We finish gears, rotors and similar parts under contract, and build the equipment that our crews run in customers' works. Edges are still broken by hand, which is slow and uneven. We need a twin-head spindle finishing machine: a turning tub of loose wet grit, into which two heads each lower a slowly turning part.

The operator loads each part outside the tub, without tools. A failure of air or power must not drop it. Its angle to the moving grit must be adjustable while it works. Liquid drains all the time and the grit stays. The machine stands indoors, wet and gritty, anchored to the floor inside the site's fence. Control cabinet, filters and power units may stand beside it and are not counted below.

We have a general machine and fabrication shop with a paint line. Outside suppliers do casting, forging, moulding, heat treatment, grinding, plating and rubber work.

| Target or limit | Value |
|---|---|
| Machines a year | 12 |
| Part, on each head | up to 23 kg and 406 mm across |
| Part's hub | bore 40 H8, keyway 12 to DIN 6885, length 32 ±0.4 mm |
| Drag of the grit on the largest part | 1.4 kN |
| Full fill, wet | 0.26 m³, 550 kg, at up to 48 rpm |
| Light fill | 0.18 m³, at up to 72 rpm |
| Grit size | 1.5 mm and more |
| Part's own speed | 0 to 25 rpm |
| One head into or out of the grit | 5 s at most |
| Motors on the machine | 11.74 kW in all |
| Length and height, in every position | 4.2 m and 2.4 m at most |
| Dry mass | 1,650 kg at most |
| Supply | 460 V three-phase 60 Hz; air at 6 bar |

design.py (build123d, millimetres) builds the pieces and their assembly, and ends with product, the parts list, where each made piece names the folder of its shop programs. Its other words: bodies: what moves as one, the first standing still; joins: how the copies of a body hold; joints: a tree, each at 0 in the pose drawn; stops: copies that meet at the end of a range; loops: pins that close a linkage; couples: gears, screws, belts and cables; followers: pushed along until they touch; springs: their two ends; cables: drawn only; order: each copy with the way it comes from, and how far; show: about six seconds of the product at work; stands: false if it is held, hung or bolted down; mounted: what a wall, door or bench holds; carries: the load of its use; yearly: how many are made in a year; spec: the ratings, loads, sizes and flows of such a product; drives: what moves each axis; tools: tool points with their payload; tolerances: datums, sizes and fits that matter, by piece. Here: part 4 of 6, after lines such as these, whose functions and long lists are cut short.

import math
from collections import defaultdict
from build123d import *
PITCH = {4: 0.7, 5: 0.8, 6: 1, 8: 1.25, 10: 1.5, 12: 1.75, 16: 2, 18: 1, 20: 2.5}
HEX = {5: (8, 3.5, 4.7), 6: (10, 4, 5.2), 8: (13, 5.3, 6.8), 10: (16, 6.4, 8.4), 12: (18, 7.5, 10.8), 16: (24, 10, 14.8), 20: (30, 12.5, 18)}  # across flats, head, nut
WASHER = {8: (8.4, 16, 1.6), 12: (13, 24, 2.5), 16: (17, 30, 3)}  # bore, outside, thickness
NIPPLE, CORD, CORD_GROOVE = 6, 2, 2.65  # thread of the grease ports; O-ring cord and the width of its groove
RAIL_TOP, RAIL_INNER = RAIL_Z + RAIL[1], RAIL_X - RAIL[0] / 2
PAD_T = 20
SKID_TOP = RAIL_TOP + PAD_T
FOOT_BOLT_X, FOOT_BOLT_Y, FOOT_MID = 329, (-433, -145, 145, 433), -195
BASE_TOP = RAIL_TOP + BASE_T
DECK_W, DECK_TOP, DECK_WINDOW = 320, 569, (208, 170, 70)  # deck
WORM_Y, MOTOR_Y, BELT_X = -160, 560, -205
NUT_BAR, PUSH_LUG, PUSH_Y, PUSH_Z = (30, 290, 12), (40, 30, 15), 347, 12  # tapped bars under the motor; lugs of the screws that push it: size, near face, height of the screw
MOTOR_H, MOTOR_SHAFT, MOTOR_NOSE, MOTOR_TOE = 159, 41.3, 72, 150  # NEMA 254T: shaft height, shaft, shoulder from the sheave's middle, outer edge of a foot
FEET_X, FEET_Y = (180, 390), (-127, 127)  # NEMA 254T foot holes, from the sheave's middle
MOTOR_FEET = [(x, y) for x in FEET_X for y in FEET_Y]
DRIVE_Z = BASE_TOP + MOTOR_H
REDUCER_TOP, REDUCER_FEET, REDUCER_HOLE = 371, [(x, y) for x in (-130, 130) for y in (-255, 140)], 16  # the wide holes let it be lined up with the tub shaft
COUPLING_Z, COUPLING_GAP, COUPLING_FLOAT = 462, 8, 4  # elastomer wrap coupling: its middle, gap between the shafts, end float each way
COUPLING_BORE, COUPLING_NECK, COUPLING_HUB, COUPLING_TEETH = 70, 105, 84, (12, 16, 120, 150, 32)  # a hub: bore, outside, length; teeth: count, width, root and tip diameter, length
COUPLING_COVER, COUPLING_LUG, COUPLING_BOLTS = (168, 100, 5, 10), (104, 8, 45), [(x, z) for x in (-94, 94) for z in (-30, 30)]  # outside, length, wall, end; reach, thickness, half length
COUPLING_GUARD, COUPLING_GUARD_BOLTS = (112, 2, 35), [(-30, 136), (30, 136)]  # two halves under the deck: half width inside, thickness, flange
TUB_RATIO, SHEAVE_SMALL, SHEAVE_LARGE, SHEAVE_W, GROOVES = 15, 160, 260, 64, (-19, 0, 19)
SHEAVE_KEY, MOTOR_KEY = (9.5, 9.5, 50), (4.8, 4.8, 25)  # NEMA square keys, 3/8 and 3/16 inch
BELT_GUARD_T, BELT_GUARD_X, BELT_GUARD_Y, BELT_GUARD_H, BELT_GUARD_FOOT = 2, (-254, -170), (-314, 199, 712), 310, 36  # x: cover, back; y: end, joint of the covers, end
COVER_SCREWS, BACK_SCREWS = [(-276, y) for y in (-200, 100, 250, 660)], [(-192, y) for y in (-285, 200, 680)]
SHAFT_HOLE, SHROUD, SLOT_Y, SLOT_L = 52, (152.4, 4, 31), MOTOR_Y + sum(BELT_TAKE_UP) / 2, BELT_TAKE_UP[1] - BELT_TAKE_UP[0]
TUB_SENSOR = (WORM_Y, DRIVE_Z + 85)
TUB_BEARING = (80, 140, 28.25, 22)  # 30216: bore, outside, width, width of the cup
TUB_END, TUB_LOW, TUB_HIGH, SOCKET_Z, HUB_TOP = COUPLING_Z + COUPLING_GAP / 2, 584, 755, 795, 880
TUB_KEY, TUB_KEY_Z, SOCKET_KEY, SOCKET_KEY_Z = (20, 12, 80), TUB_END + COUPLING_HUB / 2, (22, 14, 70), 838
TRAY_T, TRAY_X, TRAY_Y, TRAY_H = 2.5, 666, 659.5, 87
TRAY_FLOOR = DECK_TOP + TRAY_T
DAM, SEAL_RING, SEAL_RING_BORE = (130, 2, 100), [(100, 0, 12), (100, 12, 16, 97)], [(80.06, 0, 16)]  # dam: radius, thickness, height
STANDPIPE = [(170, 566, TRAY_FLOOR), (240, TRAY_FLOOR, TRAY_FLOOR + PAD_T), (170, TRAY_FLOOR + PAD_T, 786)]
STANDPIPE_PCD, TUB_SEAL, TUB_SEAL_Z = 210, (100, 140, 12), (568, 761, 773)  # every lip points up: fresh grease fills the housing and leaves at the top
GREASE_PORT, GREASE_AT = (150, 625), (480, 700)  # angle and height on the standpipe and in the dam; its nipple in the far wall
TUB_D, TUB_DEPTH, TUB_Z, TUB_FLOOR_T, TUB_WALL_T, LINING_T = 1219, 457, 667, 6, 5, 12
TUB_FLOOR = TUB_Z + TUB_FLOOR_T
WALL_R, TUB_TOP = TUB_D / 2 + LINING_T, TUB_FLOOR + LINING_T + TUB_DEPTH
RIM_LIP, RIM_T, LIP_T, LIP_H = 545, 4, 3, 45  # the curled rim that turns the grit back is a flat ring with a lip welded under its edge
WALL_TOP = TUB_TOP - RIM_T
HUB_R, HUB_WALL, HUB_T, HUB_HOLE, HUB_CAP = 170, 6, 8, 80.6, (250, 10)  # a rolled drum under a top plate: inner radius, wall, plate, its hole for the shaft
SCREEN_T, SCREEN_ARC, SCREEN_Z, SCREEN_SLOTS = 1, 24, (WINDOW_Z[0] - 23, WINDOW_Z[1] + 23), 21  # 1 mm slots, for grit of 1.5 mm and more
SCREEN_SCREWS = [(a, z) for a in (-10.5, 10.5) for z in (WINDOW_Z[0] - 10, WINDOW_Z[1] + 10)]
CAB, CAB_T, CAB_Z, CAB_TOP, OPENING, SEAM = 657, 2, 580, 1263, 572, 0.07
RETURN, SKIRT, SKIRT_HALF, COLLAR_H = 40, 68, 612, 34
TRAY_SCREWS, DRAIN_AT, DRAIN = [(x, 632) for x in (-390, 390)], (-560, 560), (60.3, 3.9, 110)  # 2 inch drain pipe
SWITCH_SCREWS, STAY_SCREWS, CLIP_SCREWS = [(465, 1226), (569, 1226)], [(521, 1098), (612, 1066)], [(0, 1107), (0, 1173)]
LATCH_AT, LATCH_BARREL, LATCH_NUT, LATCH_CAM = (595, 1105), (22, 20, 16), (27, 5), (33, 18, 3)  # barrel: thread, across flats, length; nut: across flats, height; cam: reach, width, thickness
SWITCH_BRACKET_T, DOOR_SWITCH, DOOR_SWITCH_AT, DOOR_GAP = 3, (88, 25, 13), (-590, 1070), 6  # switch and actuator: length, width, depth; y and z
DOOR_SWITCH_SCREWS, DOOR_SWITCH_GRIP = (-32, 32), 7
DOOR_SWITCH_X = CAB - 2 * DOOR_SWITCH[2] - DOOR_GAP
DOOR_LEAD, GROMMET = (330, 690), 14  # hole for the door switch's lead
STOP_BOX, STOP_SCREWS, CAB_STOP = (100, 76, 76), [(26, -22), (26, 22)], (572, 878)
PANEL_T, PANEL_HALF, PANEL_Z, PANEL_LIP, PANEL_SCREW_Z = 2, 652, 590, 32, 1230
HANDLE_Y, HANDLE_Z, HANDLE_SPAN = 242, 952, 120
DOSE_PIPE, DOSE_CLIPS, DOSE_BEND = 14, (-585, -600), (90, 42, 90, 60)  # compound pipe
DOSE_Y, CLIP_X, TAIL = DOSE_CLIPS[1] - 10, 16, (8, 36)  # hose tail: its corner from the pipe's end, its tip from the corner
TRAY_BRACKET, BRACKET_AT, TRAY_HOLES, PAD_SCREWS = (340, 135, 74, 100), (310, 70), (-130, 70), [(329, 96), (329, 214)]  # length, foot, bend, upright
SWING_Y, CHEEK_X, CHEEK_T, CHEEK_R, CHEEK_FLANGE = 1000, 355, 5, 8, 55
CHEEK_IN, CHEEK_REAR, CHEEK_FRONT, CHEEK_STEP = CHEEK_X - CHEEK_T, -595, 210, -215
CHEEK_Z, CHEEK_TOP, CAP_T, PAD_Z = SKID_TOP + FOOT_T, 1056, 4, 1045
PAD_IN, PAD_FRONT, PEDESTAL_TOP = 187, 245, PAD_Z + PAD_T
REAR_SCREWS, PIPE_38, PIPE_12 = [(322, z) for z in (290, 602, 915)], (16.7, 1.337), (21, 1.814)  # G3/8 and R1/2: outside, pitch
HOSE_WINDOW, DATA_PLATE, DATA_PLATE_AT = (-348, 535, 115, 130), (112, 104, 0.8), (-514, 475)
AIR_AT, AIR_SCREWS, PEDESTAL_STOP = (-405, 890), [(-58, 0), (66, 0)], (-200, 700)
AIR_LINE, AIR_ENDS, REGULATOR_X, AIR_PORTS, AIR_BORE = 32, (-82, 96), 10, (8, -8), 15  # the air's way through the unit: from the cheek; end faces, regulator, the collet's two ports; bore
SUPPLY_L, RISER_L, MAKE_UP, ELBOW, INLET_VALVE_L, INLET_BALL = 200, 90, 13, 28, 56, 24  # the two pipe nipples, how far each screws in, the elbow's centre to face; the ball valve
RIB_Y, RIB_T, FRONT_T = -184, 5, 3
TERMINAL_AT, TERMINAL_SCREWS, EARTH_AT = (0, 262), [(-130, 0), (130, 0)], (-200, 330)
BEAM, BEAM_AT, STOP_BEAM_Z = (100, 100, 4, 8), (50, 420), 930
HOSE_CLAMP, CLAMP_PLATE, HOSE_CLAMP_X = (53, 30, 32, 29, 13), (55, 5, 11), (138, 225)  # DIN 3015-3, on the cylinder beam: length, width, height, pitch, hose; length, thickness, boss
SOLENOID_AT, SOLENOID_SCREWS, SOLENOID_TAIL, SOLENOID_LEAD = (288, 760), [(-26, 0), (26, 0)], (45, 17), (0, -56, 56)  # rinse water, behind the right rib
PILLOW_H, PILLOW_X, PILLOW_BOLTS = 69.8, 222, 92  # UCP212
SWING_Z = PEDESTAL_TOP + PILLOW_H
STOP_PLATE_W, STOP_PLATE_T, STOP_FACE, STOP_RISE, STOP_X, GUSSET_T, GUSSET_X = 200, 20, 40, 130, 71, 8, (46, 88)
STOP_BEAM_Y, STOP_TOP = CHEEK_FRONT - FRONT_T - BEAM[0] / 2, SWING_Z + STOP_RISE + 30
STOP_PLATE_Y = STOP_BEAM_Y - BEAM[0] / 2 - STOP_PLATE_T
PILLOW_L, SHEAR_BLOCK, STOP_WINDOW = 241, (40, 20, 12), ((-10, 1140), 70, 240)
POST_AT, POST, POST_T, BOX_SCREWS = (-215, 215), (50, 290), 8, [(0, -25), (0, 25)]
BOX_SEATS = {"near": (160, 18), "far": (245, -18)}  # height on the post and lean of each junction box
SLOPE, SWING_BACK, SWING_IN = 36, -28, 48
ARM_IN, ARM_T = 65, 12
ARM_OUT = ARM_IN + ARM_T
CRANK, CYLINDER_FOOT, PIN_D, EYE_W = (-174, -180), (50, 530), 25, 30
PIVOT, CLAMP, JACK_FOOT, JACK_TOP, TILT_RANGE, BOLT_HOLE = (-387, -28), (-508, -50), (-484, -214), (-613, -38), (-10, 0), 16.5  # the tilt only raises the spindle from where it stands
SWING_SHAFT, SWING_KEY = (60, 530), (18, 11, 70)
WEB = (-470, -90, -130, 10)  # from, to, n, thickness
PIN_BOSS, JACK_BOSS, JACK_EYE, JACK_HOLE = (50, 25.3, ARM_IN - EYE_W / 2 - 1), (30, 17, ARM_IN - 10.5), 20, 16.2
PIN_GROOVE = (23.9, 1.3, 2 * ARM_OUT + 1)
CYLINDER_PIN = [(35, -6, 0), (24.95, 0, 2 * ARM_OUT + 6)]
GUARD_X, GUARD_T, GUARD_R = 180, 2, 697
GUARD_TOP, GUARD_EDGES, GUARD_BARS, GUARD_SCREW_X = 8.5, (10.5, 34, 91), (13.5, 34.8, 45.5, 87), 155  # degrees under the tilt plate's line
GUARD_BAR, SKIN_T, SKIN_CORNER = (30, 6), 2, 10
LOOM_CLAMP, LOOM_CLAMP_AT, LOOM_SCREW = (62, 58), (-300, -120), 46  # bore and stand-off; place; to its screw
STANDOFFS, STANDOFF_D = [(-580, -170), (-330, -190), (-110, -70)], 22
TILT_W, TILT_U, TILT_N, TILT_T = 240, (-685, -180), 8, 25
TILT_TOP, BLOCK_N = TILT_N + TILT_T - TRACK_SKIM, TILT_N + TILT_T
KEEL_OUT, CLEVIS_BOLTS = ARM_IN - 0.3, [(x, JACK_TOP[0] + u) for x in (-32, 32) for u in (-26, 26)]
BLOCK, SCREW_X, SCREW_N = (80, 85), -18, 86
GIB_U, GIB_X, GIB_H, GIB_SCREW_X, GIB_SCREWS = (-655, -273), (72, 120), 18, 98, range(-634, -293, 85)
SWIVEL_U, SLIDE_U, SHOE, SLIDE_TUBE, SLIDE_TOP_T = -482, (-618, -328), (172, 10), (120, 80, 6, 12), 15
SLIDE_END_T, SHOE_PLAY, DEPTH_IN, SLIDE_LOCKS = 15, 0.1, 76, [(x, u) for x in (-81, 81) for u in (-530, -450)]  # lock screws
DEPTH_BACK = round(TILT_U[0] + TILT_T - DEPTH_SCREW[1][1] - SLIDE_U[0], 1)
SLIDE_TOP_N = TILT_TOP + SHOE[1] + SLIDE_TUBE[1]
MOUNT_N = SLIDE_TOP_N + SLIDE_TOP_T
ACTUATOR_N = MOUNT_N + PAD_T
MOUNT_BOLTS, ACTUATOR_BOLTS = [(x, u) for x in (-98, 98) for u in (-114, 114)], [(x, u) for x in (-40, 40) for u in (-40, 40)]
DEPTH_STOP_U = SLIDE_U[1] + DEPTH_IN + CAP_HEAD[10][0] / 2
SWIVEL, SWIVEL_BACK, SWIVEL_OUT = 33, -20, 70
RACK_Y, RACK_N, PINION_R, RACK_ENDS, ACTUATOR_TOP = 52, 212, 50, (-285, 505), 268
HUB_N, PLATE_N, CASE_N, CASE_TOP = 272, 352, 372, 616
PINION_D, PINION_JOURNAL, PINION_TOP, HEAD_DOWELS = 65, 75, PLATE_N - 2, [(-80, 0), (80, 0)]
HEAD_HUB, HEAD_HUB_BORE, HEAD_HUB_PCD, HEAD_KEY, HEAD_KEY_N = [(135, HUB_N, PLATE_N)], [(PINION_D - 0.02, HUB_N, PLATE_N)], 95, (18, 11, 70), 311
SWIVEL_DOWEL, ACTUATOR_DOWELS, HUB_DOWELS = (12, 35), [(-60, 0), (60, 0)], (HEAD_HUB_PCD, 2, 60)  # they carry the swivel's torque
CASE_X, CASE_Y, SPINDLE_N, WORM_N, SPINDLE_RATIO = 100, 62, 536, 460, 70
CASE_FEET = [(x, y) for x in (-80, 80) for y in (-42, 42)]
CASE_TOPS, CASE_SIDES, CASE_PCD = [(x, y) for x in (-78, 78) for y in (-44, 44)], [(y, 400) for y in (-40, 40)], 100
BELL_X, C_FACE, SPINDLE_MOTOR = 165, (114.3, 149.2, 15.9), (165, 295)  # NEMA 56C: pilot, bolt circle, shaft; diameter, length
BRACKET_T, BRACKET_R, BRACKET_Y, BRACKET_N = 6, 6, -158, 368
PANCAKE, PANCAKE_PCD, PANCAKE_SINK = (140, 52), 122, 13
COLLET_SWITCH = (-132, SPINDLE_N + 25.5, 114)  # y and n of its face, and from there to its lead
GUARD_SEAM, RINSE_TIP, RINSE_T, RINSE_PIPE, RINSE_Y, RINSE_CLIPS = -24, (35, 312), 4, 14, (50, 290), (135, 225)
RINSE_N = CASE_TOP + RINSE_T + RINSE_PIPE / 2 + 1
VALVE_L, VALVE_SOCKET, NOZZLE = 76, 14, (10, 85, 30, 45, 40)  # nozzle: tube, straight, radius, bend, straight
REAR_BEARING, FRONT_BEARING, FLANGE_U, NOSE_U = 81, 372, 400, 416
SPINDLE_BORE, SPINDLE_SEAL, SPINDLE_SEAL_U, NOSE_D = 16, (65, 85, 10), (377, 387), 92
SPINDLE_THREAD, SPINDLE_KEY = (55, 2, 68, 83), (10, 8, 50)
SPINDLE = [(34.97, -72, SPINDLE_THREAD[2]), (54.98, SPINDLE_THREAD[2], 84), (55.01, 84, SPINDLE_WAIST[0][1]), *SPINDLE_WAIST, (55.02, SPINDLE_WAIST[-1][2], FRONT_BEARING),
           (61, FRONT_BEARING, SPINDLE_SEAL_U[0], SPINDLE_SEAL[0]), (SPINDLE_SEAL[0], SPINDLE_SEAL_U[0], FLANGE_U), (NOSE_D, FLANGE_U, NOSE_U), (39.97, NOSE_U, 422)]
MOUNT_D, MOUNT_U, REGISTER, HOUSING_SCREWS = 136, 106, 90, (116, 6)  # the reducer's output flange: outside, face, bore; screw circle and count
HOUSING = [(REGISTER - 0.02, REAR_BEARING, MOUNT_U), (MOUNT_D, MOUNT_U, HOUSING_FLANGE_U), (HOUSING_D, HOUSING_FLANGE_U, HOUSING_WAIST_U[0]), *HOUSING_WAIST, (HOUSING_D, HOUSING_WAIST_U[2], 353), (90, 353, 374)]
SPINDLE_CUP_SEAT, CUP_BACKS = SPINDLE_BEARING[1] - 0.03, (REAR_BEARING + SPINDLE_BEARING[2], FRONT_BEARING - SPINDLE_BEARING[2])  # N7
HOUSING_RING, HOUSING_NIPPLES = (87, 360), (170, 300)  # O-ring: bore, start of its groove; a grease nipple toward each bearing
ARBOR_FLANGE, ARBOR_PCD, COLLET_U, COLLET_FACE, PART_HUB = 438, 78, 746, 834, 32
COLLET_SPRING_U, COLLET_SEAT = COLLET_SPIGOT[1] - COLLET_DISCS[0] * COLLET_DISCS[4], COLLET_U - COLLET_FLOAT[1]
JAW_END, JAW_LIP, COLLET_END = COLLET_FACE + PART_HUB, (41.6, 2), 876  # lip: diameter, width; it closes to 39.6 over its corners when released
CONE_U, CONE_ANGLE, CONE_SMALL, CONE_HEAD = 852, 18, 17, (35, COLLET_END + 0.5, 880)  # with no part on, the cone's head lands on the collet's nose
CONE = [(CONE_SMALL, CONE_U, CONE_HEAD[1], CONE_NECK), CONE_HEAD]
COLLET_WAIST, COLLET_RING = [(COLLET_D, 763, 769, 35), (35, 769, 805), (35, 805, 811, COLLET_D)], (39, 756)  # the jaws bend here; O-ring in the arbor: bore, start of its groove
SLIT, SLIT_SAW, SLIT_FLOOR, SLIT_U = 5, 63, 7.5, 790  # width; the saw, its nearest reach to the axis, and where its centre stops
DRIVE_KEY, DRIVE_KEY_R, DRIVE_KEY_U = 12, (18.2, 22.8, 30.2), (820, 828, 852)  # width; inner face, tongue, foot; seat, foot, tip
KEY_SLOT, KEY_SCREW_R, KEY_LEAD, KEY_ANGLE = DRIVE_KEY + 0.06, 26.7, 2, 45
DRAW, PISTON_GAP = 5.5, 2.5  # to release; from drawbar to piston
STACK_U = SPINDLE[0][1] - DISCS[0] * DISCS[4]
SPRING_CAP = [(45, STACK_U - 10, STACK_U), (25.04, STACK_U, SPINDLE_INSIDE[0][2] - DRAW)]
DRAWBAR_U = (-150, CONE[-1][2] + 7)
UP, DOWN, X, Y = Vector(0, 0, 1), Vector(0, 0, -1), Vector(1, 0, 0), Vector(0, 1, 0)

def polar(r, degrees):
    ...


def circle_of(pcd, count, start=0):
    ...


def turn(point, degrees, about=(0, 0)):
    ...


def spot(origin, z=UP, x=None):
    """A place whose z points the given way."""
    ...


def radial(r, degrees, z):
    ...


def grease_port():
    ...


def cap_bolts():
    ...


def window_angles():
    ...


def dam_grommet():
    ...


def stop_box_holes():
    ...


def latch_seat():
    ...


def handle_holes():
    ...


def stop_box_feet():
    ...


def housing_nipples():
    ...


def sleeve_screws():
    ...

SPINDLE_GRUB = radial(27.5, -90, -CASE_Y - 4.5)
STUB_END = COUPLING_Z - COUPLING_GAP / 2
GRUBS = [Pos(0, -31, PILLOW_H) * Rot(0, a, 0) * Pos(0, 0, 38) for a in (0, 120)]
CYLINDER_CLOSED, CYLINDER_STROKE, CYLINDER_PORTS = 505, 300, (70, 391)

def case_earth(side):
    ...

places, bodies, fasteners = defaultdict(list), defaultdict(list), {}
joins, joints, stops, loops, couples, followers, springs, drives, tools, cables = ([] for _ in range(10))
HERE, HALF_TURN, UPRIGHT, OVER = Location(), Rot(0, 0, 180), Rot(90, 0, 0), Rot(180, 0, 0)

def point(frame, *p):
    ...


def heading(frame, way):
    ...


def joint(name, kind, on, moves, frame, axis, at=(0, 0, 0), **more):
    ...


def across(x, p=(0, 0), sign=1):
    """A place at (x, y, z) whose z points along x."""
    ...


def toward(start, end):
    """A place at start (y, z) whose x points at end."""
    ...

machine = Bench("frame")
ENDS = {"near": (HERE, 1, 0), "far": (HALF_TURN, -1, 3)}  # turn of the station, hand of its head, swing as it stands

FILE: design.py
def build_tub_drive():
    worm_at, rotor_at = across(BELT_X, (WORM_Y, DRIVE_Z)), across(BELT_X, (MOTOR_Y, DRIVE_Z))
    gear = machine.aside()
    gear.put("Tub reducer")
    wheel, worm = gear.on("tub").also("Tub worm wheel"), gear.on("tub worm").also("Tub worm", worm_at)
    gear.on("tub worm").key(SHEAVE_KEY, MOTOR_SHAFT, 0, worm_at)
    gear.on("tub").key(TUB_KEY, COUPLING_BORE, STUB_END - COUPLING_HUB / 2)
    gear.on("tub").put("Coupling hub", Pos(0, 0, STUB_END) * OVER, travel=100, press=wheel)
    for x, y in REDUCER_FEET:
        machine.put("Shim pack", Pos(x, y, BASE_TOP) * Rot(0, 0, math.copysign(90, y)), math.copysign(1, y) * Y, 800)
    machine.take("tub reducer", gear, -Y, 800)
    for y in (REDUCER_FEET[0][1], REDUCER_FEET[1][1]):  # pulled up last, when the reducer is shimmed to the gap and clocked to 0.3 from the bare hubs
        machine.bolt("M12x40", [Pos(*p, BASE_TOP + 25) for p in REDUCER_FEET if p[1] == y], then=[(0, math.copysign(600, y), 0)])

    drive = machine.aside()
    motor, rotor = drive.put("Tub motor", Pos(BELT_X, MOTOR_Y, DRIVE_Z)), drive.on("tub rotor").also("Tub motor rotor", rotor_at)
    drive.on("tub rotor").key(SHEAVE_KEY, MOTOR_SHAFT, 0, rotor_at)
    for x, way in zip(FEET_X, (1, -1)):
        machine.put("Nut bar", Pos(BELT_X + x, MOTOR_Y, RAIL_TOP - NUT_BAR[2]), [(way * (FEET_X[1] - FEET_X[0]) / 2, 0, 0), (0, 0, 600)])
    machine.take("tub motor", drive, UP, 500)
    for s in (-1, 1):
        machine.bolt("M12x45", [Pos(BELT_X + x, MOTOR_Y + y, BASE_TOP + 20) for x, y in MOTOR_FEET if s * y > 0], then=[(0, s * 45, 0), (0, 0, 600)])
    for x in FEET_X:  # these push the motor out, square, to tension the belt
        screw, along = machine.aside(), lambda y: spot((BELT_X + x, y, BASE_TOP + PUSH_Z), -Y)
        screw.fasten("Bolt M12x120", [along(MOTOR_Y - MOTOR_TOE - 120)])
        screw.fasten("Thin nut M12", [along(PUSH_Y)], -80)
        machine.take(f"push screw {len(places['Bolt M12x120'])}", screw, [(0, -70, 0), (0, 0, 330), (0, -200, 0), (700, 0, 0)])

    t, shield = BELT_GUARD_T, machine.aside()
    back = shield.put("Belt guard back")
    shield.put("Shaft shroud", across(BELT_GUARD_X[1] + t, (SLOT_Y, DRIVE_Z)), X, 50, weld=back)
    machine.take("back of the belt guard", shield, [(-108, 0, 0), (0, 0, 12), (0, -1100, 0)])
    machine.fasten("Bolt M8x12", [Pos(*p, BASE_TOP + t) for p in BACK_SCREWS], then=[(-100, 0, 0), (0, -1300, 0)])
    large = machine.on("tub worm").put("Large sheave", worm_at, -X, 100, press=worm)  # clamped on by their taper bushes
    small = machine.on("tub rotor").put("Small sheave", rotor_at, -X, 100, press=rotor)
    belt = machine.put("Belt", worm_at, in_place="wound")  # laid over the sheaves with the motor slid in
    machine.put("Far belt cover", HERE, [(0, 0, 12), (0, -456, 0), (-500, 0, 0)])
    machine.fasten("Bolt M8x12", [Pos(*p, BASE_TOP + t) for p in COVER_SCREWS[2:]])
    cover = machine.aside()
    cover.put("Near belt cover")
    cover.put("Tub speed switch", across(BELT_X - 12, TUB_SENSOR, -1), -X, 80)
    for x, s in ((BELT_GUARD_X[0], -1), (BELT_GUARD_X[0] + t, 1)):
        cover.put("Switch nut", across(x, TUB_SENSOR, s), s * X, 60)
    machine.take("near belt cover", cover, [(0, 0, 12), (-70, 0, 0), (0, 58, 0), (-400, 0, 0)])
    machine.fasten("Bolt M8x12", [Pos(*p, BASE_TOP + t) for p in COVER_SCREWS[:2]])

    joint("tub", "hinge", "frame", "tub", HERE, UP, (0, 0, TUB_HIGH))
    joint("tub worm", "hinge", "frame", "tub worm", worm_at, UP)
    joint("tub motor", "hinge", "frame", "tub rotor", rotor_at, UP)
    couples.append({"follows": "tub worm", "drive": "tub", "ratio": TUB_RATIO, "between": [worm, wheel], "unit": True})
    couples.append({"follows": "tub motor", "drive": "tub worm", "between": [small, large], "belt": belt})
    drives.append({"joint": "tub", "by": [motor, rotor], "rated": 1290, "peak": 1930, "speed": 432})  # 60 N m x 1.625 x 15 x 0.88


def build_tub():
    pan = machine.aside()
    tray = pan.put("Tray", Pos(0, 0, DECK_TOP))
    pan.put("Drain pipe", Pos(*DRAIN_AT, DECK_TOP - DRAIN[2]), DOWN, weld=tray)
    dam = pan.put("Tray dam", Pos(0, 0, TRAY_FLOOR), weld=tray)
    pan.put("Grommet", Pos(0, 0, TRAY_FLOOR) * dam_grommet(), heading(dam_grommet(), UP), 20, snap=dam)
    machine.take("tray", pan)

    unit, line = machine.aside(), machine.aside("tub")
    turning, housing = unit.on("tub"), unit.put("Tub bearing housing")
    upper, lower = Pos(0, 0, TUB_HIGH - TUB_BEARING[2]), Pos(0, 0, TUB_LOW + TUB_BEARING[2]) * OVER
    for at, way in ((upper, UP), (lower, DOWN)):
        unit.put("Bearing 30216 cup", at, way, 100, press=housing)
    shaft = line.put("Tub shaft")
    line.put("Bearing 30216 cone", upper, DOWN, 320, press=shaft)  # warmed, it drops over the first seat to its shoulder
    unit.take("tub shaft", line, UP, 350)
    turning.put("Bearing 30216 cone", lower, DOWN, 200, press=shaft)
    for z in TUB_SEAL_Z:
        unit.put("Tub seal", Pos(0, 0, z), UP if z > TUB_HIGH else DOWN, 200, press=housing)
    ring_z = TUB_LOW - SEAL_RING[-1][2]
    turning.put("Seal ring", Pos(0, 0, ring_z), DOWN)
    turning.put("Tub bearing nut", Pos(0, 0, ring_z) * OVER, DOWN)
    turning.key(TUB_KEY, COUPLING_BORE, TUB_KEY_Z)
    turning.put("Coupling hub", Pos(0, 0, TUB_END), DOWN, 100, press=shaft)
    turning.key(SOCKET_KEY, 80, SOCKET_KEY_Z)
    machine.take("tub bearings", unit, UP, 400)
    machine.fasten("Bolt M12x40", [Pos(*p, STANDPIPE[1][2]) for p in circle_of(STANDPIPE_PCD, 6)])
    coupling = machine.on("tub", Pos(0, 0, COUPLING_Z))  # with its cover and insert off, the reducer slides out from under the tub
    coupling.put("Coupling insert", in_place="wound")
    for s, side in ((1, HERE), (-1, HALF_TURN)):
        coupling.put("Coupling cover", side, [(0, s * 130, 0), (800, 0, 0)])
    for s, piece in ((1, "Cap screw M8x25"), (-1, "Nut M8")):
        coupling.fasten(piece, [spot((x, s * COUPLING_LUG[1], z), s * Y) for x, z in COUPLING_BOLTS], 120, [(800, 0, 0)])
    for s, side in ((1, HERE), (-1, HALF_TURN)):
        machine.put("Coupling guard", side, [(0, s * 108, 0), (800, 0, 0)])
        machine.fasten("Bolt M8x12", [side * Pos(*p, DECK_TOP - PAD_T - COUPLING_GUARD[1]) * OVER for p in COUPLING_GUARD_BOLTS], then=[(800, 0, 0)])
    machine.put("Grease fitting", grease_port(), [(*polar(12, GREASE_PORT[0]), 0), (0, 0, 250)])
    machine.on("tub").put("Tub socket")

    tub = machine.aside("tub")
    floor = tub.put("Tub floor", Pos(0, 0, TUB_Z))
    hub = tub.put("Tub hub", weld=floor)
    hub_top = tub.put("Hub top", Pos(0, 0, HUB_TOP), weld=hub)
    wall = tub.put("Tub wall", weld=floor)
    curl = tub.aside()
    rim = curl.put("Tub rim", Pos(0, 0, WALL_TOP), weld=wall)
    lip = curl.put("Rim lip", Pos(0, 0, WALL_TOP - LIP_H), DOWN, weld=rim)
    tub.take("rim", curl)
    tub.put("Floor lining", Pos(0, 0, TUB_FLOOR), in_place="opened", glue=floor)  # the sheets are folded in past the rim
    tub.put("Wall lining", in_place="wound", glue=wall)
    tub.put("Rim lining", Pos(0, 0, WALL_TOP - LINING_T), in_place="opened", glue=[rim, lip])
    tub.put("Hub lining", in_place="wound", glue=hub)
    tub.put("Top lining", Pos(0, 0, HUB_TOP + HUB_T), glue=hub_top)
    for angle in window_angles():
        tub.put("Screen", Rot(0, 0, angle), (*polar(1, angle), 0), 100)
        tub.fasten("Button screw M5x6", [radial(WALL_R + TUB_WALL_T + SCREEN_T, angle + a, z) for a, z in SCREEN_SCREWS])
    machine.take("tub", tub, UP, 400)
    top, cap_top = machine.on("tub"), HUB_TOP + HUB_T + HUB_CAP[1]
    cap = top.put("Hub cap", Pos(0, 0, cap_top - HUB_CAP[1]), travel=400)
    top.put("Cap lining", Pos(0, 0, cap_top), travel=400, glue=cap)
    top.fasten("Bolt M16x40", [Pos(*p, cap_top) for p in cap_bolts()])


def stop_station(bench, box, at):
    way = heading(at, UP) if box == "Stop box" else heading(at, X)
    bench.put(box, at, way, 150)
    for piece in ("Stop legend", "Stop button"):
        bench.also(piece, at * Pos(0, 0, STOP_BOX[0]))


def clipped_pipe(bench, name, piece, at, clips, tail_at):
    """A pipe whose clips are slipped on before its hose tail is welded to it; returns the pipe and the places of its screws."""
    run = bench.aside()
    pipe = run.put(piece, at)
    for clip in clips[::-1]:
        run.put("Pipe clip", clip, -Y, 260, clamp=pipe)
    run.put("Hose tail", tail_at, -Y, 50, weld=pipe)
    bench.take(name, run, UP, 150)
    return pipe, [clip * Pos(CLIP_X, 0, 2) for clip in clips]


RIGHT, LEFT = Rot(0, 0, 90), Rot(0, 0, -90)
CAB_STOP_AT = across(CAB_STOP[0], (CAB + STOP_BOX[1] / 2, CAB_STOP[1]))
GREASE_SEAT = spot((-GREASE_AT[0], CAB, GREASE_AT[1]), Y)
DOOR_SWITCH_SEAT, DOSE_AT = spot((DOOR_SWITCH_X, *DOOR_SWITCH_AT), X, UP), Pos(0, DOSE_Y, CAB_TOP + DOSE_PIPE / 2 + 1)


def build_latch(door, name):
    """A quarter turn of the lever swings the cam from behind the end wall's return."""
    turning, end = door.on(name), Pos(0, 0, -LATCH_BARREL[2] - LATCH_CAM[2]) * OVER
    latch, lever = door.put("Latch", travel=40), turning.also("Latch lever")
    door.put("Latch nut", Pos(0, 0, -PANEL_T) * OVER, DOWN, 30)
    turning.put("Latch cam", HERE, DOWN, 30)
    turning.fasten("Button screw M6x10", [end])
    joint(name, "hinge", door.body, name, door.frame, UP, range=[0, 90], holds_by=[lever, latch])


def build_cabinet():
    box, inner = machine.aside(), lambda points: [spot((x, CAB_T - CAB, z), Y) for x, z in points]
    walls = [box.put("Near wall"), box.put("Far wall", HALF_TURN, Y)]
    tops = [box.put("Right top", RIGHT, weld=walls), box.put("Left top", LEFT, weld=walls)]
    collar = box.put("Collar", Pos(0, 0, CAB_TOP - CAB_T - COLLAR_H), DOWN, 700, weld=walls + tops)
    box.put("Collar apron", HERE, DOWN, 700, weld=collar)
    for side, top in zip((RIGHT, LEFT), tops):
        box.on(frame=side).seat("Clinch nut M6", inner([(0, PANEL_SCREW_Z)]), press=top)
    box.on(frame=LEFT).seat("Clinch nut M5", [spot((CLIP_X, y, CAB_TOP - CAB_T), DOWN) for y in DOSE_CLIPS], press=tops[1])
    box.on(frame=HALF_TURN).seat("Clinch nut M5", inner(stop_box_holes()), press=walls[1])
    box.put("Grease bulkhead", GREASE_SEAT, Y, 50)
    box.put("Bulkhead nut", GREASE_SEAT * Pos(0, 0, -CAB_T) * OVER, [(0, -40, 0), (0, 0, -300)])
    for name, end, wall in zip(ENDS, (box, box.on(frame=HALF_TURN)), walls):
        end.seat("Clinch nut M6", inner(TRAY_SCREWS + CLIP_SCREWS), press=wall)
        end.put("Grommet", spot((DOOR_LEAD[0], -CAB, DOOR_LEAD[1]), -Y), -Y, 20, snap=wall)
        switch = end.aside()
        switch.put("Switch bracket")
        switch.put("Door switch", DOOR_SWITCH_SEAT, X, 30)
        switch.through("Cap screw M5x16", [DOOR_SWITCH_SEAT * Pos(x, 0, DOOR_SWITCH_GRIP) for x in DOOR_SWITCH_SCREWS], DOOR_SWITCH_GRIP + SWITCH_BRACKET_T)
        end.take(f"{name} door switch", switch, [(0, 30, 0), (0, 0, -700)])
        end.through("Button screw M8x12", [spot((x, -CAB, z), -Y) for x, z in SWITCH_SCREWS], CAB_T + SWITCH_BRACKET_T)
        end.fasten("Button screw M5x6", [spot((x, -CAB, z), -Y) for x, z in STAY_SCREWS])
        end.put("Tie plate", spot((0, -CAB, sum(z for x, z in CLIP_SCREWS) / 2), -Y), -Y, 50)
        end.fasten("Button screw M6x10", [spot((x, -CAB - 3, z), -Y) for x, z in CLIP_SCREWS])
    machine.take("cabinet", box, UP, 700)
    for end in (machine, machine.on(frame=HALF_TURN)):
        end.fasten("Button screw M6x10", [spot((x, -TRAY_Y, z), -Y) for x, z in TRAY_SCREWS])
    stop_station(machine, "Side stop box", CAB_STOP_AT)
    machine.fasten("Cap screw M5x80", [CAB_STOP_AT * spot((STOP_BOX[1] / 2, y, z), X) for z, y in STOP_SCREWS])
    for name, side in (("right panel", RIGHT), ("left panel", LEFT)):
        door, seat = machine.aside(frame=side), spot((DOOR_SWITCH_AT[0], -CAB, DOOR_SWITCH_AT[1]), Y, UP)
        panel = door.put("Access panel")
        door.seat("Clinch stud M5x15", [seat * Pos(x, 0, -PANEL_T) for x in DOOR_SWITCH_SCREWS], -20, press=panel)
        door.put("Door actuator", seat, Y, 30)
        door.fasten("Nut M5", [seat * Pos(x, 0, DOOR_SWITCH_GRIP) for x in DOOR_SWITCH_SCREWS])
        for x in (-HANDLE_Y, HANDLE_Y):
            door.put("Handle", spot((x, -CAB - PANEL_T, HANDLE_Z), -Y, UP), -Y, 50)
        door.fasten("Button screw M8x12", [spot((x, -CAB, z), Y) for x, z in handle_holes()])
        build_latch(door.on(frame=side * latch_seat()), name.replace("panel", "latch"))
        machine.on(frame=side).take(name, door, [(0, 0, 69), (-13, 0, 0), (0, -200, 0)])
        machine.on(frame=side).put("Thumb screw", spot((0, -CAB - PANEL_T, PANEL_SCREW_Z), -Y), -Y, 30)
    left = machine.on(frame=LEFT)
    left.fasten("Cap screw M5x8", clipped_pipe(left, "compound pipe", "Compound pipe", DOSE_AT, [Pos(0, y, CAB_TOP) for y in DOSE_CLIPS[::-1]], DOSE_AT * Rot(0, 180, 0))[1])


AIR_UNIT_AT, STOP_AT = across(CHEEK_X, AIR_AT), across(CHEEK_X, PEDESTAL_STOP)
TERMINAL_BOX_AT = spot((TERMINAL_AT[0], CHEEK_FRONT - FRONT_T, TERMINAL_AT[1]), -Y)
EARTH_STUD_AT = spot((EARTH_AT[0], CHEEK_FRONT - FRONT_T, EARTH_AT[1]), -Y, UP)
SENSOR_BOX_AT = {end: spot((*POST_AT, PEDESTAL_TOP + z), Y, -X) * Rot(0, 0, lean) for end, (z, lean) in BOX_SEATS.items()}
SOLENOID_SEAT = spot((SOLENOID_AT[0], RIB_Y - RIB_T, SOLENOID_AT[1]), -Y)


def boss_at(side, p):
    return spot((side * ARM_IN, *p), -side * X, -Y)


def hose_clamps(end):
    """Of the swivel's hoses and of the swing cylinder's, ahead of the guard's edge at its back stop."""
    return [spot((x, BEAM_AT[0] - BEAM[0] / 2, BEAM_AT[1]), -Y) for x in (-ENDS[end][1] * HOSE_CLAMP_X[0], HOSE_CLAMP_X[1])]


def arm_stop(bench, z):
    """A stop screw and the switch that senses the arm there, each with its lock nut."""
    screw, travel = bench.aside(), 60 if z > SWING_Z else 800
    bolt, = screw.fasten("Bolt M16x80", [spot((STOP_X, STOP_FACE + HEX[16][1], z), -Y)])
    screw.fasten("Nut M16", [spot((STOP_X, STOP_PLATE_Y - HEX[16][2], z), Y)], 80)
    bench.take(f"stop screw {len(places['Bolt M16x80'])}", screw, -Y, travel)
    bench.put("Arm switch", spot((-STOP_X, STOP_FACE + 3, z), Y), *((Y, 110) if z > SWING_Z else (-Y, travel)))
    bench.put("Switch nut", spot((-STOP_X, STOP_PLATE_Y + STOP_PLATE_T, z), Y), [(0, 65, 0), (0, 0, 400)])
    return bolt


def build_air_supply(bench, name):
    """From the air unit back along the cheek, and up behind it to a ball valve and the plug for the shop's air hose."""
    start, rise = AIR_ENDS[0] + MAKE_UP, ELBOW - MAKE_UP
    corner = Pos(start - SUPPLY_L - rise, 0, AIR_LINE)
    valve = corner * spot((0, rise + RISER_L - MAKE_UP, 0), Y, UP)
    bench.put("Supply pipe", spot((start, 0, AIR_LINE), -X), -X, 30)
    bench.put("Pipe elbow", corner, -X, 30)
    bench.put("Riser pipe", corner * spot((0, rise, 0), Y), Y, 30)
    body, lever = bench.put("Inlet valve", valve, Y, 30), bench.on(name).also("Inlet lever", valve)
    joint(name, "hinge", bench.body, name, bench.frame * valve, -X, (0, 0, INLET_VALVE_L / 2), range=[0, 90], holds_by=[lever, body])
    bench.put("Quick plug", valve * Pos(0, 0, INLET_VALVE_L), Y, 30)

def build_pedestal(end, station):
    frame, flip = machine.aside(frame=station), Rot(0, 180, 0)
    feet = [frame.put("Pedestal foot", Pos(s * RAIL_INNER, FOOT_MID, SKID_TOP) * side) for s, side in ((1, HERE), (-1, HALF_TURN))]
    cheeks = [frame.put("Right cheek", weld=feet[0]), frame.put("Left cheek", weld=feet[1])]
    front = frame.put("Front wall", Pos(0, CHEEK_FRONT, 0) * UPRIGHT, Y, weld=cheeks)
    frame.put("Weld stud", EARTH_STUD_AT, -Y, 900, weld=front)
    beam = frame.put("Cylinder beam", Pos(0, *BEAM_AT), travel=700, weld=cheeks)
    for at in hose_clamps(end):
        frame.put("Clamp plate", at, -Y, 700, weld=beam)
    for s, x in ((1, ARM_IN), (-1, -ARM_OUT)):
        lug = frame.put("Cylinder lug", across(x, CYLINDER_FOOT), travel=600, weld=beam)
        frame.put("Pin boss", boss_at(s, CYLINDER_FOOT), travel=600, weld=lug)
    beam = frame.put("Cylinder beam", Pos(0, STOP_BEAM_Y, STOP_BEAM_Z), weld=cheeks)
    stop_plate = frame.put("Stop plate", Pos(0, STOP_PLATE_Y + STOP_PLATE_T, 0) * UPRIGHT, weld=beam)
    for x in GUSSET_X:
        frame.put("Stop gusset", across(x), weld=[stop_plate, beam])
    for cheek_plate, s in zip(cheeks, (1, -1)):
        rib = frame.put("Pedestal rib", Pos(0, RIB_Y - RIB_T * (s < 0), 0) * Rot(0, 0, 90 - 90 * s) * UPRIGHT, travel=900, weld=cheek_plate)
        pad = frame.put("Bearing pad", Pos(0, 0, PAD_Z) if s > 0 else Pos(0, 0, PEDESTAL_TOP) * flip, weld=[cheek_plate, rib])
        frame.put("Shear block", Pos(s * PILLOW_X, -PILLOW_L / 2, PEDESTAL_TOP), weld=pad)  # set against its pillow block before welding
        frame.put("Cheek cap", Pos(0, 0, CHEEK_TOP) if s > 0 else Pos(0, 0, CHEEK_TOP + CAP_T) * flip, weld=cheek_plate)
    frame.put("Box post", Pos(*POST_AT, PEDESTAL_TOP) * UPRIGHT, weld=pad)

    frame.put("Data plate", across(CHEEK_X, DATA_PLATE_AT), X, 100, glue=cheeks[0])
    frame.put("Terminal box", TERMINAL_BOX_AT, -Y, 900)
    frame.through("Cap screw M6x12", [TERMINAL_BOX_AT * Pos(*p, 3) for p in TERMINAL_SCREWS], 3 + FRONT_T)
    frame.put("Earth lug", EARTH_STUD_AT * Pos(0, 0, 1), -Y, 20)
    frame.fasten("Nut M5", [EARTH_STUD_AT * Pos(0, 0, 2)])
    frame.put("Sensor box", SENSOR_BOX_AT[end], Y, 100)
    frame.also("Sensor box lid", SENSOR_BOX_AT[end])
    frame.fasten("Cap screw M6x16", [SENSOR_BOX_AT[end] * spot((*p, -POST_T), DOWN) for p in BOX_SCREWS])
    frame.put("Air unit", AIR_UNIT_AT, X, 100)
    for piece in ("Air filter bowl", "Pressure switch", "Regulator knob", "Dump valve head", "Dump valve coil", "Lockout slide"):
        frame.also(piece, AIR_UNIT_AT)
    frame.fasten("Cap screw M6x16", [AIR_UNIT_AT * spot((*p, -CHEEK_T), DOWN) for p in AIR_SCREWS], then=[(-200, 0, 0), (0, 0, 500)])
    build_air_supply(frame.on(frame=station * AIR_UNIT_AT), f"{end} air valve")
    stop_station(frame, "Stop box", STOP_AT)
    frame.fasten("Cap screw M5x8", [STOP_AT * Pos(*p, 3) for p in stop_box_feet()])
    for at in hose_clamps(end):
        frame.put("Hose clamp", at, -Y, 700)
        frame.fasten("Cap screw M8x35", [at * Pos(0, 0, CLAMP_PLATE[1] + HOSE_CLAMP[2])])
    frame.put("Rinse solenoid", SOLENOID_SEAT, [(0, -20, 0), (-200, 0, 0), (0, -500, 0)])
    frame.fasten("Cap screw M5x8", [SOLENOID_SEAT * Pos(*p, 3) for p in SOLENOID_SCREWS], 100, [(-200, 0, 0), (0, -500, 0)])
    for s in (1, -1):
        frame.through("Bolt M8x16", [spot((s * x, CHEEK_REAR, z), -Y) for x, z in REAR_SCREWS], CHEEK_T, True, [(-s * 200, 0, 0), (0, -300, 0)])
    here = machine.on(frame=station)
    here.take(f"{end} pedestal", frame, -Y, 1000)
    for s in (1, -1):
        spots = [Pos(s * FOOT_BOLT_X, FOOT_MID + y, CHEEK_Z) for y in FOOT_BOLT_Y]
        here.bolt("M12x25", spots[::3], [(s * 400, 0, 0)])
        here.bolt("M12x25", spots[1:3], [(-s * 150, 0, 0), (0, -800, 0)])


def pin(bench, p, then):
    copy = bench.put("Cylinder pin", across(-ARM_OUT, p), [(-2 * ARM_OUT - 8, 0, 0), then])
    bench.put("Circlip", across(PIN_GROOVE[2] + 0.05 - ARM_OUT, p), [(30, 0, 0), then], snap=copy)
    bench.fasten("Set screw M8x12", [boss_at(s, p) * radial(CYLINDER_PIN[1][0] / 2 + 12, 0, PIN_BOSS[2] / 2) for s in (1, -1)])


def crank_pin(swing):
    y, z = turn(CRANK, -SLOPE - swing)
    return y, SWING_Z + z


def build_arm(end, station, arm_at, swing):
    arm, here = f"{end} arm", machine.on(frame=station)
    crank = crank_pin(swing)
    ram_at, out = toward(CYLINDER_FOOT, crank), math.dist(CYLINDER_FOOT, crank) - CYLINDER_CLOSED
    barrel = here.on(f"{end} barrel").put("Swing cylinder", ram_at, heading(ram_at, X), 900)
    ram = here.on(f"{end} ram").also("Swing cylinder rod", ram_at * Pos(out, 0, 0))
    pin(here, CYLINDER_FOOT, (0, -800, 0))
    rests = [arm_stop(here, SWING_Z - STOP_RISE)]

    link, shaft_at = machine.aside(arm, arm_at), across(0)
    web, plates = link.put("Arm web", Pos(0, WEB[0], WEB[2])), []
    for s, x in ((1, ARM_IN), (-1, -ARM_OUT)):
        plates.append(link.put("Arm plate", across(x), s * X, weld=web))
        link.put("Pin boss", boss_at(s, CRANK), DOWN, weld=plates[-1])
        link.put("Jack boss", across(s * ARM_IN, JACK_FOOT, -s), DOWN, weld=plates[-1])
    link.put("Arm hub", shaft_at, weld=plates)
    out_of_arm = -ENDS[end][1] * X
    clamp_at = spot((out_of_arm.X * ARM_OUT, *LOOM_CLAMP_AT), out_of_arm, UP)
    link.put("Loom clamp", clamp_at, out_of_arm, 50)
    link.fasten("Bolt M8x12", [clamp_at * Pos(LOOM_SCREW, 0, 3)], 100)
    keyed = link.aside()
    keyed.put("Swing shaft", shaft_at)
    keyed.key(SWING_KEY, SWING_SHAFT[0], 0, shaft_at)
    link.take(f"{end} swing shaft", keyed, X, 400)
    link.fasten("Set screw M10x30", [shaft_at * radial(60, 90, z) for z in (-20, 20)])
    blocks = [Pos(s * PILLOW_X, 0, PEDESTAL_TOP) * Rot(0, 0, 90 * s) for s in (1, -1)]
    for at, s in zip(blocks, (1, -1)):
        link.on("frame", station).put("Pillow block", at, s * X, 100)
        link.on(frame=station).also("Pillow block ring", at)
        link.on(frame=station).fasten("Set screw M8x8", [at * grub for grub in GRUBS])
    here.take(arm, link, UP, 600)
    here.bolt("M16x45", [at * Pos(s * PILLOW_BOLTS, 0, 25) for at in blocks for s in (1, -1)])
    pin(machine.on(arm, arm_at), CRANK, (0, -100, 0))
    rests.append(arm_stop(here, SWING_Z + STOP_RISE))

    name, limits = f"{end} swing", [SWING_BACK - swing, SWING_IN - swing]
    joint(name, "hinge", "frame", arm, arm_at, -X, range=limits, after={f"{end} swivel": -SWIVEL})  # an interlock in the controller
    joint(f"{end} cylinder foot", "hinge", "frame", f"{end} barrel", station * ram_at, Y)
    joint(f"{end} stroke", "slide", f"{end} barrel", f"{end} ram", station * ram_at, X, range=[round(-out, 1), round(CYLINDER_STROKE - out, 1)])
    loops.append({"between": [f"{end} ram", arm], "at": point(station, 0, *crank), "axis": heading(station, X)})
    stops.extend({"joint": name, "at": at, "between": [plates[0], rest]} for at, rest in zip(limits, rests))
    # rod side at 90 bar on the shortest lever, 140, x 0.95; the brake is the pair of counterbalance valves
    drives.append({"joint": name, "by": [barrel, ram], "rated": 1500, "peak": 1500, "speed": 22, "brake": True})


def build_guard(end, arm_at):
    guard = machine.aside(f"{end} arm", arm_at * across(0))
    inside, seat = GUARD_X - GUARD_T, math.sqrt((GUARD_R - SKIN_T) ** 2 - (GUARD_BAR[0] / 2) ** 2)
    side = guard.put("Guard side", Pos(0, 0, -GUARD_X))
    parts = [guard.put("Guard bar", radial(seat, 180 + a, 0), weld=side) for a in GUARD_BARS]
    for p in STANDOFFS:
        guard.put("Guard standoff", spot((*p, -ARM_OUT), DOWN), weld=side)
    side = guard.put("Guard side", Pos(0, 0, inside), weld=parts)
    for p in STANDOFFS:
        guard.put("Guard standoff", Pos(*p, ARM_OUT), Y, 300, weld=side)
    arm = machine.on(guard.body, arm_at)
    arm.take(f"{end} guard", guard, (0, -1, 0.1), 800)
    for s in (1, -1):
        for p, out in zip(STANDOFFS, ([(0, 0, -140), (0, -400, 0)], [(0, 0, -120), (0, -600, 0)], [(0, 0, 300)])):
            arm.fasten("Cap screw M8x25", [across(s * ARM_IN, p, -s)], then=out)
    skin = machine.on(guard.body, guard.frame)
    for piece, first, last in (("Upper guard", *GUARD_EDGES[:2]), ("Lower guard", *GUARD_EDGES[1:])):
        skin.put(piece, HERE, (*polar(1, 180 + (first + last) / 2 - 25), 0), 400)
        skin.fasten("Button screw M6x10", [radial(GUARD_R, 180 + a, s * GUARD_SCREW_X) for a in GUARD_BARS if first < a < last for s in (-1, 1)])


def build_tilt(end, arm_at):
    arm, tilt, jack_at = machine.on(f"{end} arm", arm_at), f"{end} tilt plate", toward(JACK_FOOT, JACK_TOP)
    jack = arm.on(f"{end} jack").put("Tilt jack", jack_at, heading(jack_at, X), 300), arm.on(f"{end} jack rod").also("Tilt jack rod", jack_at)
    arm.fasten("Bolt M16x180", [across(-ARM_OUT, JACK_FOOT, -1)])
    arm.fasten("Locking nut M16", [across(ARM_OUT, JACK_FOOT)])
    build_guard(end, arm_at)

    bed = arm.aside(tilt)
    plate = bed.put("Tilt plate", Pos(0, 0, TILT_N))
    lugs = [bed.put("Keel lug", across(x), DOWN, weld=plate) for x in (KEEL_OUT - ARM_T, -KEEL_OUT)]
    block_copy = bed.put("Screw block", Pos(SCREW_X, TILT_U[0] + TILT_T, BLOCK_N) * UPRIGHT, weld=plate)
    bed.put("Jack clevis", Pos(0, *JACK_TOP), DOWN)
    bed.fasten("Cap screw M8x25", [spot((*p, TILT_N - 10), DOWN) for p in CLEVIS_BOLTS])
    for side in (HERE, HALF_TURN):
        bed.put("Gib", Pos(0, sum(GIB_U) / 2, TILT_TOP) * side)
    bed.fasten("Sunk screw M12x40", [Pos(s * GIB_SCREW_X, u, TILT_TOP + GIB_H) for s in (1, -1) for u in GIB_SCREWS])
    build_slide(end, bed, block_copy)
    arm.take(tilt, bed)
    bolts = []
    for p in (CLAMP, PIVOT):
        bolts += arm.fasten("Bolt M16x70", [across(s * (KEEL_OUT - ARM_T), p, -s) for s in (1, -1)], then=[(0, -140 - p[0], 0), (0, 0, 300)])
        arm.fasten("Washer M16", [across(s * ARM_OUT, p, s) for s in (1, -1)], 50)
        arm.fasten("Locking nut M16", [across(s * (ARM_OUT + WASHER[16][2]), p, s) for s in (1, -1)], 45)
    arm.on(tilt).fasten("Bolt M16x65", [across(-22.3, JACK_TOP, -1)])
    arm.on(tilt).fasten("Locking nut M16", [across(22.3, JACK_TOP)])

    # the jack sets the tilt, and the four bolts through the keel lugs then clamp it as well
    joint(f"{end} tilt", "hinge", arm.body, tilt, arm_at, -X, (0, *PIVOT), range=list(TILT_RANGE), holds_by=list(jack))
    joint(f"{end} jack foot", "hinge", arm.body, f"{end} jack", arm_at * jack_at, Y)
    joint(f"{end} jack length", "slide", f"{end} jack", f"{end} jack rod", arm_at * jack_at, X, range=[-36, 5], holds_by=list(jack))
    loops.append({"between": [f"{end} jack rod", tilt], "at": point(arm_at, 0, *JACK_TOP), "axis": heading(arm_at, X)})
    stops.extend({"joint": f"{end} tilt", "at": at, "between": [lugs[0], bolts[0]]} for at in TILT_RANGE)


def build_slide(end, tilt, block_copy):
    slide, screw, arm_at, floor = tilt.aside(f"{end} slide"), tilt.on(f"{end} depth screw"), tilt.frame, TILT_TOP + SHOE[1]
    screw_at = spot((SCREW_X, SLIDE_U[0], SCREW_N), Y)
    spindle = screw.put("Depth screw", screw_at, Y, 200)
    drag = screw.put("Wave washer", screw_at * OVER, Y, 60)
    shoe = slide.put("Slide shoe", Pos(0, SLIDE_U[0], TILT_TOP))
    tube = slide.put("Slide tube", Pos(0, SLIDE_U[0] + SLIDE_END_T, floor + SLIDE_TUBE[1] / 2), weld=shoe)
    end_plate = slide.put("Slide end", Pos(0, SLIDE_U[0] + SLIDE_END_T, floor) * UPRIGHT, weld=[shoe, tube])
    slide.put("Slide top", Pos(0, SWIVEL_U, SLIDE_TOP_N), weld=tube)
    tilt.take(slide.body, slide, Y, 500)
    screw.put("Flange lock nut", screw_at * Pos(0, 0, SLIDE_END_T), Y, 320)
    stop, = tilt.fasten("Cap screw M10x20", [Pos(0, DEPTH_STOP_U, TILT_TOP)])
    locks = tilt.fasten("Set screw M8x25", [spot((*p, TILT_TOP - 25), DOWN) for p in SLIDE_LOCKS])  # at 8 N m, 5 kN each, they lift the shoe against the gibs

    lead = PITCH[16] / 360
    joint(f"{end} depth", "slide", tilt.body, slide.body, arm_at, Y, (0, SWIVEL_U, TILT_TOP), range=[DEPTH_BACK, DEPTH_IN], holds_by=[locks[0], shoe])
    joint(f"{end} depth screw", "hinge", slide.body, screw.body, arm_at * screw_at, UP, range=[round(DEPTH_BACK / lead), round(DEPTH_IN / lead)], holds_by=[drag, end_plate])
    couples.append({"follows": f"{end} depth", "drive": f"{end} depth screw", "ratio": lead, "between": [block_copy, spindle]})
    stops.append({"joint": f"{end} depth", "at": DEPTH_BACK, "between": [spindle, block_copy]})
    stops.append({"joint": f"{end} depth", "at": DEPTH_IN, "between": [shoe, stop]})


def build_swivel(end, seat, case_at, head_at, hand):
    unit, head = machine.aside(f"{end} slide", case_at), f"{end} head"
    case = unit.put("Swivel actuator")
    pinion, rack = unit.on(head, head_at).also("Swivel pinion"), unit.on(f"{end} rack").also("Swivel rack", across(0, (RACK_Y, RACK_N)))
    unit.put("Position sensor", across(RACK_ENDS[1], (RACK_Y, RACK_N)), X, 50)
    if end == "far":
        unit.also("Sensor connector", across(RACK_ENDS[1], (RACK_Y, RACK_N)))
    for side in (HERE, HALF_TURN):
        unit.on(head, head_at).key(HEAD_KEY, PINION_D, HEAD_KEY_N, side)
    base, dowel_name = unit.aside(frame=seat), "Dowel {}x{}".format(*SWIVEL_DOWEL)
    plate = base.put("Actuator plate", Pos(0, 0, MOUNT_N))
    base.seat(dowel_name, [Pos(*p, MOUNT_N + 1) for p in ACTUATOR_DOWELS], press=plate)
    unit.take(f"{end} actuator plate", base, DOWN, 100)
    unit.fasten("Sunk screw M12x35", [spot((*p, MOUNT_N), DOWN) for p in ACTUATOR_BOLTS])
    slide = machine.on(unit.body, seat)
    slide.take(f"{end} swivel", unit)
    slide.bolt("M12x35", [Pos(*p, ACTUATOR_N) for p in MOUNT_BOLTS])
    hub = machine.aside(head, head_at)
    joins.append([hub.put("Head hub"), pinion, "press"])
    plate = hub.put("Head plate", Pos(0, 0, PLATE_N))
    hub.seat(dowel_name, [Pos(*p, CASE_N - 2 - SWIVEL_DOWEL[1]) for p in circle_of(*HUB_DOWELS)], 40, press=plate)
    hub.fasten("Sunk screw M10x35", [Pos(*p, CASE_N) for p in circle_of(HEAD_HUB_PCD, 6, 30)])
    hub.seat("Dowel 10x30", [Pos(*p, PLATE_N + 2) for p in HEAD_DOWELS], press=plate)
    machine.on(head, head_at).take(f"{end} head hub", hub, UP, 200)
    machine.on(head, head_at).fasten("Sunk screw M12x45", [Pos(0, 0, CASE_N)])

    name = f"{end} swivel"
    joint(name, "hinge", unit.body, head, seat, hand * UP, (0, 0, HUB_N), range=[SWIVEL_BACK - SWIVEL, SWIVEL_OUT - SWIVEL])
    joint(f"{end} rack", "slide", unit.body, f"{end} rack", case_at, X, (0, RACK_Y, RACK_N), range=[-47, 47])
    couples.append({"follows": f"{end} rack", "drive": name, "ratio": -hand * math.radians(PINION_R), "between": [rack, pinion], "unit": True})
    # 50 mm pistons at 180 bar on a 50 mm pinion radius, x 0.9; its speed takes 9.3 l/min; the brake is the pair of load-holding valves
    drives.append({"joint": name, "by": [case, pinion], "rated": 1590, "peak": 1590, "speed": 90, "brake": True})


def build_spindle(end, axis_at):
    unit, line, carrier = machine.aside(f"{end} head", axis_at), machine.aside(f"{end} spindle", axis_at), machine.aside(f"{end} head", axis_at)
    turning, housing = unit.on(line.body), unit.put("Spindle housing")
    front, rear = Pos(0, 0, CUP_BACKS[1]), Pos(0, 0, CUP_BACKS[0]) * OVER
    for at, way in ((front, UP), (rear, DOWN)):
        unit.put("Bearing 32911 cup", at, way, 100, press=housing)
    unit.put("Housing O-ring", Pos(0, 0, HOUSING_RING[1] + CORD_GROOVE / 2), in_place="opened")
    for at in housing_nipples():
        unit.put("Grease nipple", at, heading(at, UP), 50)
    sleeve = carrier.put("Seal sleeve")
    for z in SPINDLE_SEAL_U:
        carrier.put("Spindle seal", Pos(0, 0, z), travel=100, press=sleeve)
    spindle = line.put("Spindle")
    line.take(f"{end} seals", carrier, DOWN, 550)
    line.put("Bearing 32911 cone", front, DOWN, 500, press=spindle)  # warmed, like the tub's
    unit.take(f"{end} spindle and seals", line, UP, 500)
    unit.fasten("Set screw M5x5", sleeve_screws())
    turning.put("Bearing 32911 cone", rear, DOWN, 200, press=spindle)
    turning.put("Spindle bearing nut", Pos(0, 0, REAR_BEARING) * OVER, DOWN)  # it stands clear of the housing, for a hook spanner
    turning.key(SPINDLE_KEY, 35, 0)
    turning.put("Arbor")
    turning.fasten("Cap screw M8x35", [Pos(*p, ARBOR_FLANGE) for p in circle_of(ARBOR_PCD, 6)])

    turning.put("Collet spring", Pos(0, 0, COLLET_SPRING_U), travel=120)
    turning.put("Collet O-ring", Pos(0, 0, COLLET_RING[1] + CORD_GROOVE / 2), in_place="opened")
    jaws = turning.aside(frame=axis_at * Rot(0, 0, -KEY_ANGLE))
    collet = jaws.put("Collet")
    for a in range(0, 360, 90):
        jaws.put("Slit seal", Rot(0, 0, a) * Pos(0, SLIT / 2, 0) * UPRIGHT, (*polar(1, a), 0), 20, glue=collet)
    turning.take(f"{end} collet", jaws, UP, 100)
    turning.put("Drive key", travel=60)
    turning.fasten("Cap screw M4x16", [Pos(KEY_SCREW_R, 0, DRIVE_KEY_U[1])], 60)
    return unit, spindle, collet


def build_head(end, head_at, hand):
    head, spindle_body, bar = machine.aside(f"{end} head", head_at), f"{end} spindle", f"{end} drawbar"
    gear_at, axis_at = head_at * Rot(0, 0, 90 - 90 * hand), head_at * Pos(0, 0, SPINDLE_N) * Rot(-90, 0, 0)
    gear, worm_at, face_at = head.on(frame=gear_at), across(0, (0, WORM_N)), across(BELL_X, (0, WORM_N))
    gear.put("Spindle reducer")
    wheel, worm = head.on(spindle_body, axis_at).also("Spindle worm wheel"), gear.on(f"{end} rotor").also("Spindle worm", worm_at)
    head.on(frame=axis_at).also("Reducer flange")

    gear.put("Earth lug", case_earth(-hand), -hand * Y, 20)
    gear.fasten("Cap screw M5x8", [case_earth(-hand) * Pos(0, 0, 1)])

    drive = gear.aside()
    motor = drive.put("Spindle motor", spot((BELL_X, 0, WORM_N), X, -hand * Y))
    rotor = drive.on(f"{end} rotor").also("Spindle motor rotor", face_at)
    drive.on(f"{end} rotor").key(MOTOR_KEY, C_FACE[2], -32, face_at)
    gear.take(f"{end} spindle motor", drive, X, 100)
    for y, n in circle_of(C_FACE[1], 4, 45):
        gear.put("Motor bolt", across(BELL_X - 14, (y, WORM_N + n), -1), [(-34, 0, 0), (0, 3 * y, 0)])

    cartridge, spindle, collet = build_spindle(end, axis_at)
    line = head.on(frame=axis_at)
    line.take(spindle_body, cartridge)
    for x, y in circle_of(*HOUSING_SCREWS):
        line.fasten("Cap screw M8x30", [Pos(x, y, HOUSING[1][2])], then=[(3 * x, 3 * y, 0)])
    line.on(spindle_body).fasten("Set screw M6x10", [SPINDLE_GRUB], 100)
    pull = line.aside(bar)
    drawbar, = pull.fasten(f"Rod M12x{DRAWBAR_U[1] - DRAWBAR_U[0]}", [Pos(0, 0, DRAWBAR_U[1])])
    cone = pull.put("Collet cone", travel=50)
    pull.fasten("Thin nut M12", [Pos(0, 0, CONE[-1][2])])
    line.take(bar, pull, UP, 1100)
    discs = line.on(spindle_body).put("Disc springs", Pos(0, 0, STACK_U), DOWN, 100)
    cap = line.on(bar).put("Spring cap", HERE, DOWN, 100)
    line.on(bar).fasten("Locking nut M12", [Pos(0, 0, SPRING_CAP[0][1]) * OVER])

    head.put("Right cylinder bracket" if hand > 0 else "Left cylinder bracket", HERE, -Y)
    head.fasten("Bolt M8x20", [Pos(x, y, CASE_TOP + BRACKET_T) for x, y in CASE_TOPS if y < 0] + [across(-hand * (CASE_X + BRACKET_T), p, -hand) for p in CASE_SIDES])
    switch = head.aside()  # sees the spring cap move when the collet opens
    switch.put("Collet switch", Pos(0, *COLLET_SWITCH[:2]) * Rot(0, 0, 90 - 90 * hand))
    switch.put("Switch nut", Pos(0, COLLET_SWITCH[0], CASE_TOP + BRACKET_T), DOWN, 70)
    head.take(f"{end} collet switch", switch, UP, 100)
    release_at = spot((0, BRACKET_Y, SPINDLE_N), -Y, hand * X)
    cylinder, piston = head.put("Release cylinder", release_at, -Y, 60), head.on(f"{end} piston").also("Release piston", release_at)
    head.fasten("Cap screw M6x45", [release_at * Pos(*p, PANCAKE[1] - PANCAKE_SINK) for p in circle_of(PANCAKE_PCD, 4, 45)], 60)
    head.put("Rinse guard", Pos(0, 0, CASE_TOP), travel=100)
    head.fasten("Bolt M8x16", [Pos(x, y, CASE_TOP + RINSE_T) for x, y in CASE_TOPS if y > 0])
    tail_at = Pos(0, RINSE_Y[0], RINSE_N) * Rot(0, 90 - 90 * hand, 0)
    pipe, screws = clipped_pipe(head, f"{end} rinse pipe", "Rinse pipe", spot((0, RINSE_Y[0], RINSE_N), Y), [Pos(0, y, CASE_TOP + RINSE_T) for y in RINSE_CLIPS], tail_at)
    head.through("Cap screw M5x12", screws, 2 + RINSE_T, then=[(300, 0, 0)])
    valve_at = Pos(0, RINSE_Y[1] - VALVE_SOCKET, RINSE_N)
    valve = head.put("Rinse valve", valve_at, Y, 100, crimp=pipe)
    head.also("Valve lever", valve_at)
    head.put("Rinse nozzle", valve_at * Pos(0, VALVE_L - VALVE_SOCKET, 0), Y, 50, crimp=valve)
    mount = machine.on(head.body, head_at)
    mount.take(head.body, head, UP, 200)
    for x, y in CASE_FEET:
        mount.fasten("Bolt M10x35", [spot((x, y, PLATE_N), DOWN)], then=[(4 * x, 2 * y, 0)])

    joint(spindle_body, "hinge", head.body, spindle_body, axis_at, UP)
    joint(f"{end} rotor", "hinge", head.body, f"{end} rotor", gear_at * worm_at, UP)
    joint(f"{end} collet", "slide", head.body, f"{end} piston", axis_at, UP, (0, 0, BRACKET_Y), range=[0, PISTON_GAP + DRAW])
    joint(bar, "slide", spindle_body, bar, axis_at, UP, (0, 0, CONE_U), range=[0, DRAW])
    couples.append({"follows": f"{end} rotor", "drive": spindle_body, "ratio": SPINDLE_RATIO, "between": [worm, wheel], "unit": True})
    followers.append({"joint": bar, "between": [drawbar, piston], "toward": -1})
    springs.append({"copy": discs, "from": [spindle_body, point(axis_at, 0, 0, SPINDLE[0][1])], "to": [bar, point(axis_at, 0, 0, STACK_U)]})
    stops.append({"joint": bar, "at": 0, "between": [cone, collet]})
    stops.append({"joint": bar, "at": DRAW, "between": [cap, spindle]})
    drives.append({"joint": spindle_body, "by": [motor, rotor], "rated": 80, "peak": 160, "speed": 150, "brake": True})  # 2 N m x 70 x 0.57
    drives.append({"joint": f"{end} collet", "by": [cylinder, piston], "rated": 4650, "peak": 4650, "speed": 20})  # 102 mm piston at 6 bar, less its seals' drag
    tools.append({"on": collet, "at": point(axis_at, 0, 0, COLLET_END), "payload_kg": 23})


def frames(end):
    """The station, the arm, the swivel's seat, its actuator and the head."""
    side, hand, swing = ENDS[end]
    station = side * Pos(0, -SWING_Y, 0)
    arm_at = station * Pos(0, 0, SWING_Z) * Rot(-SLOPE - swing, 0, 0)
    seat = arm_at * Pos(0, SWIVEL_U, 0)
    return station, arm_at, seat, seat * side, seat * Rot(0, 0, hand * SWIVEL)


def build_station(end):
    (station, arm_at, seat, case_at, head_at), (side, hand, swing) = frames(end), ENDS[end]
    build_pedestal(end, station)
    build_arm(end, station, arm_at, swing)
    build_tilt(end, arm_at)
    build_swivel(end, seat, case_at, head_at, hand)
    build_head(end, head_at, hand)


def bracket_seat(end):
    """On the pad at the machine's left, with its upright leaning outward."""
    s = -ENDS[end][1]
    return frames(end)[0] * Pos(s * BRACKET_AT[0], BRACKET_AT[1], PEDESTAL_TOP) * Rot(0, 0, -90 * s)
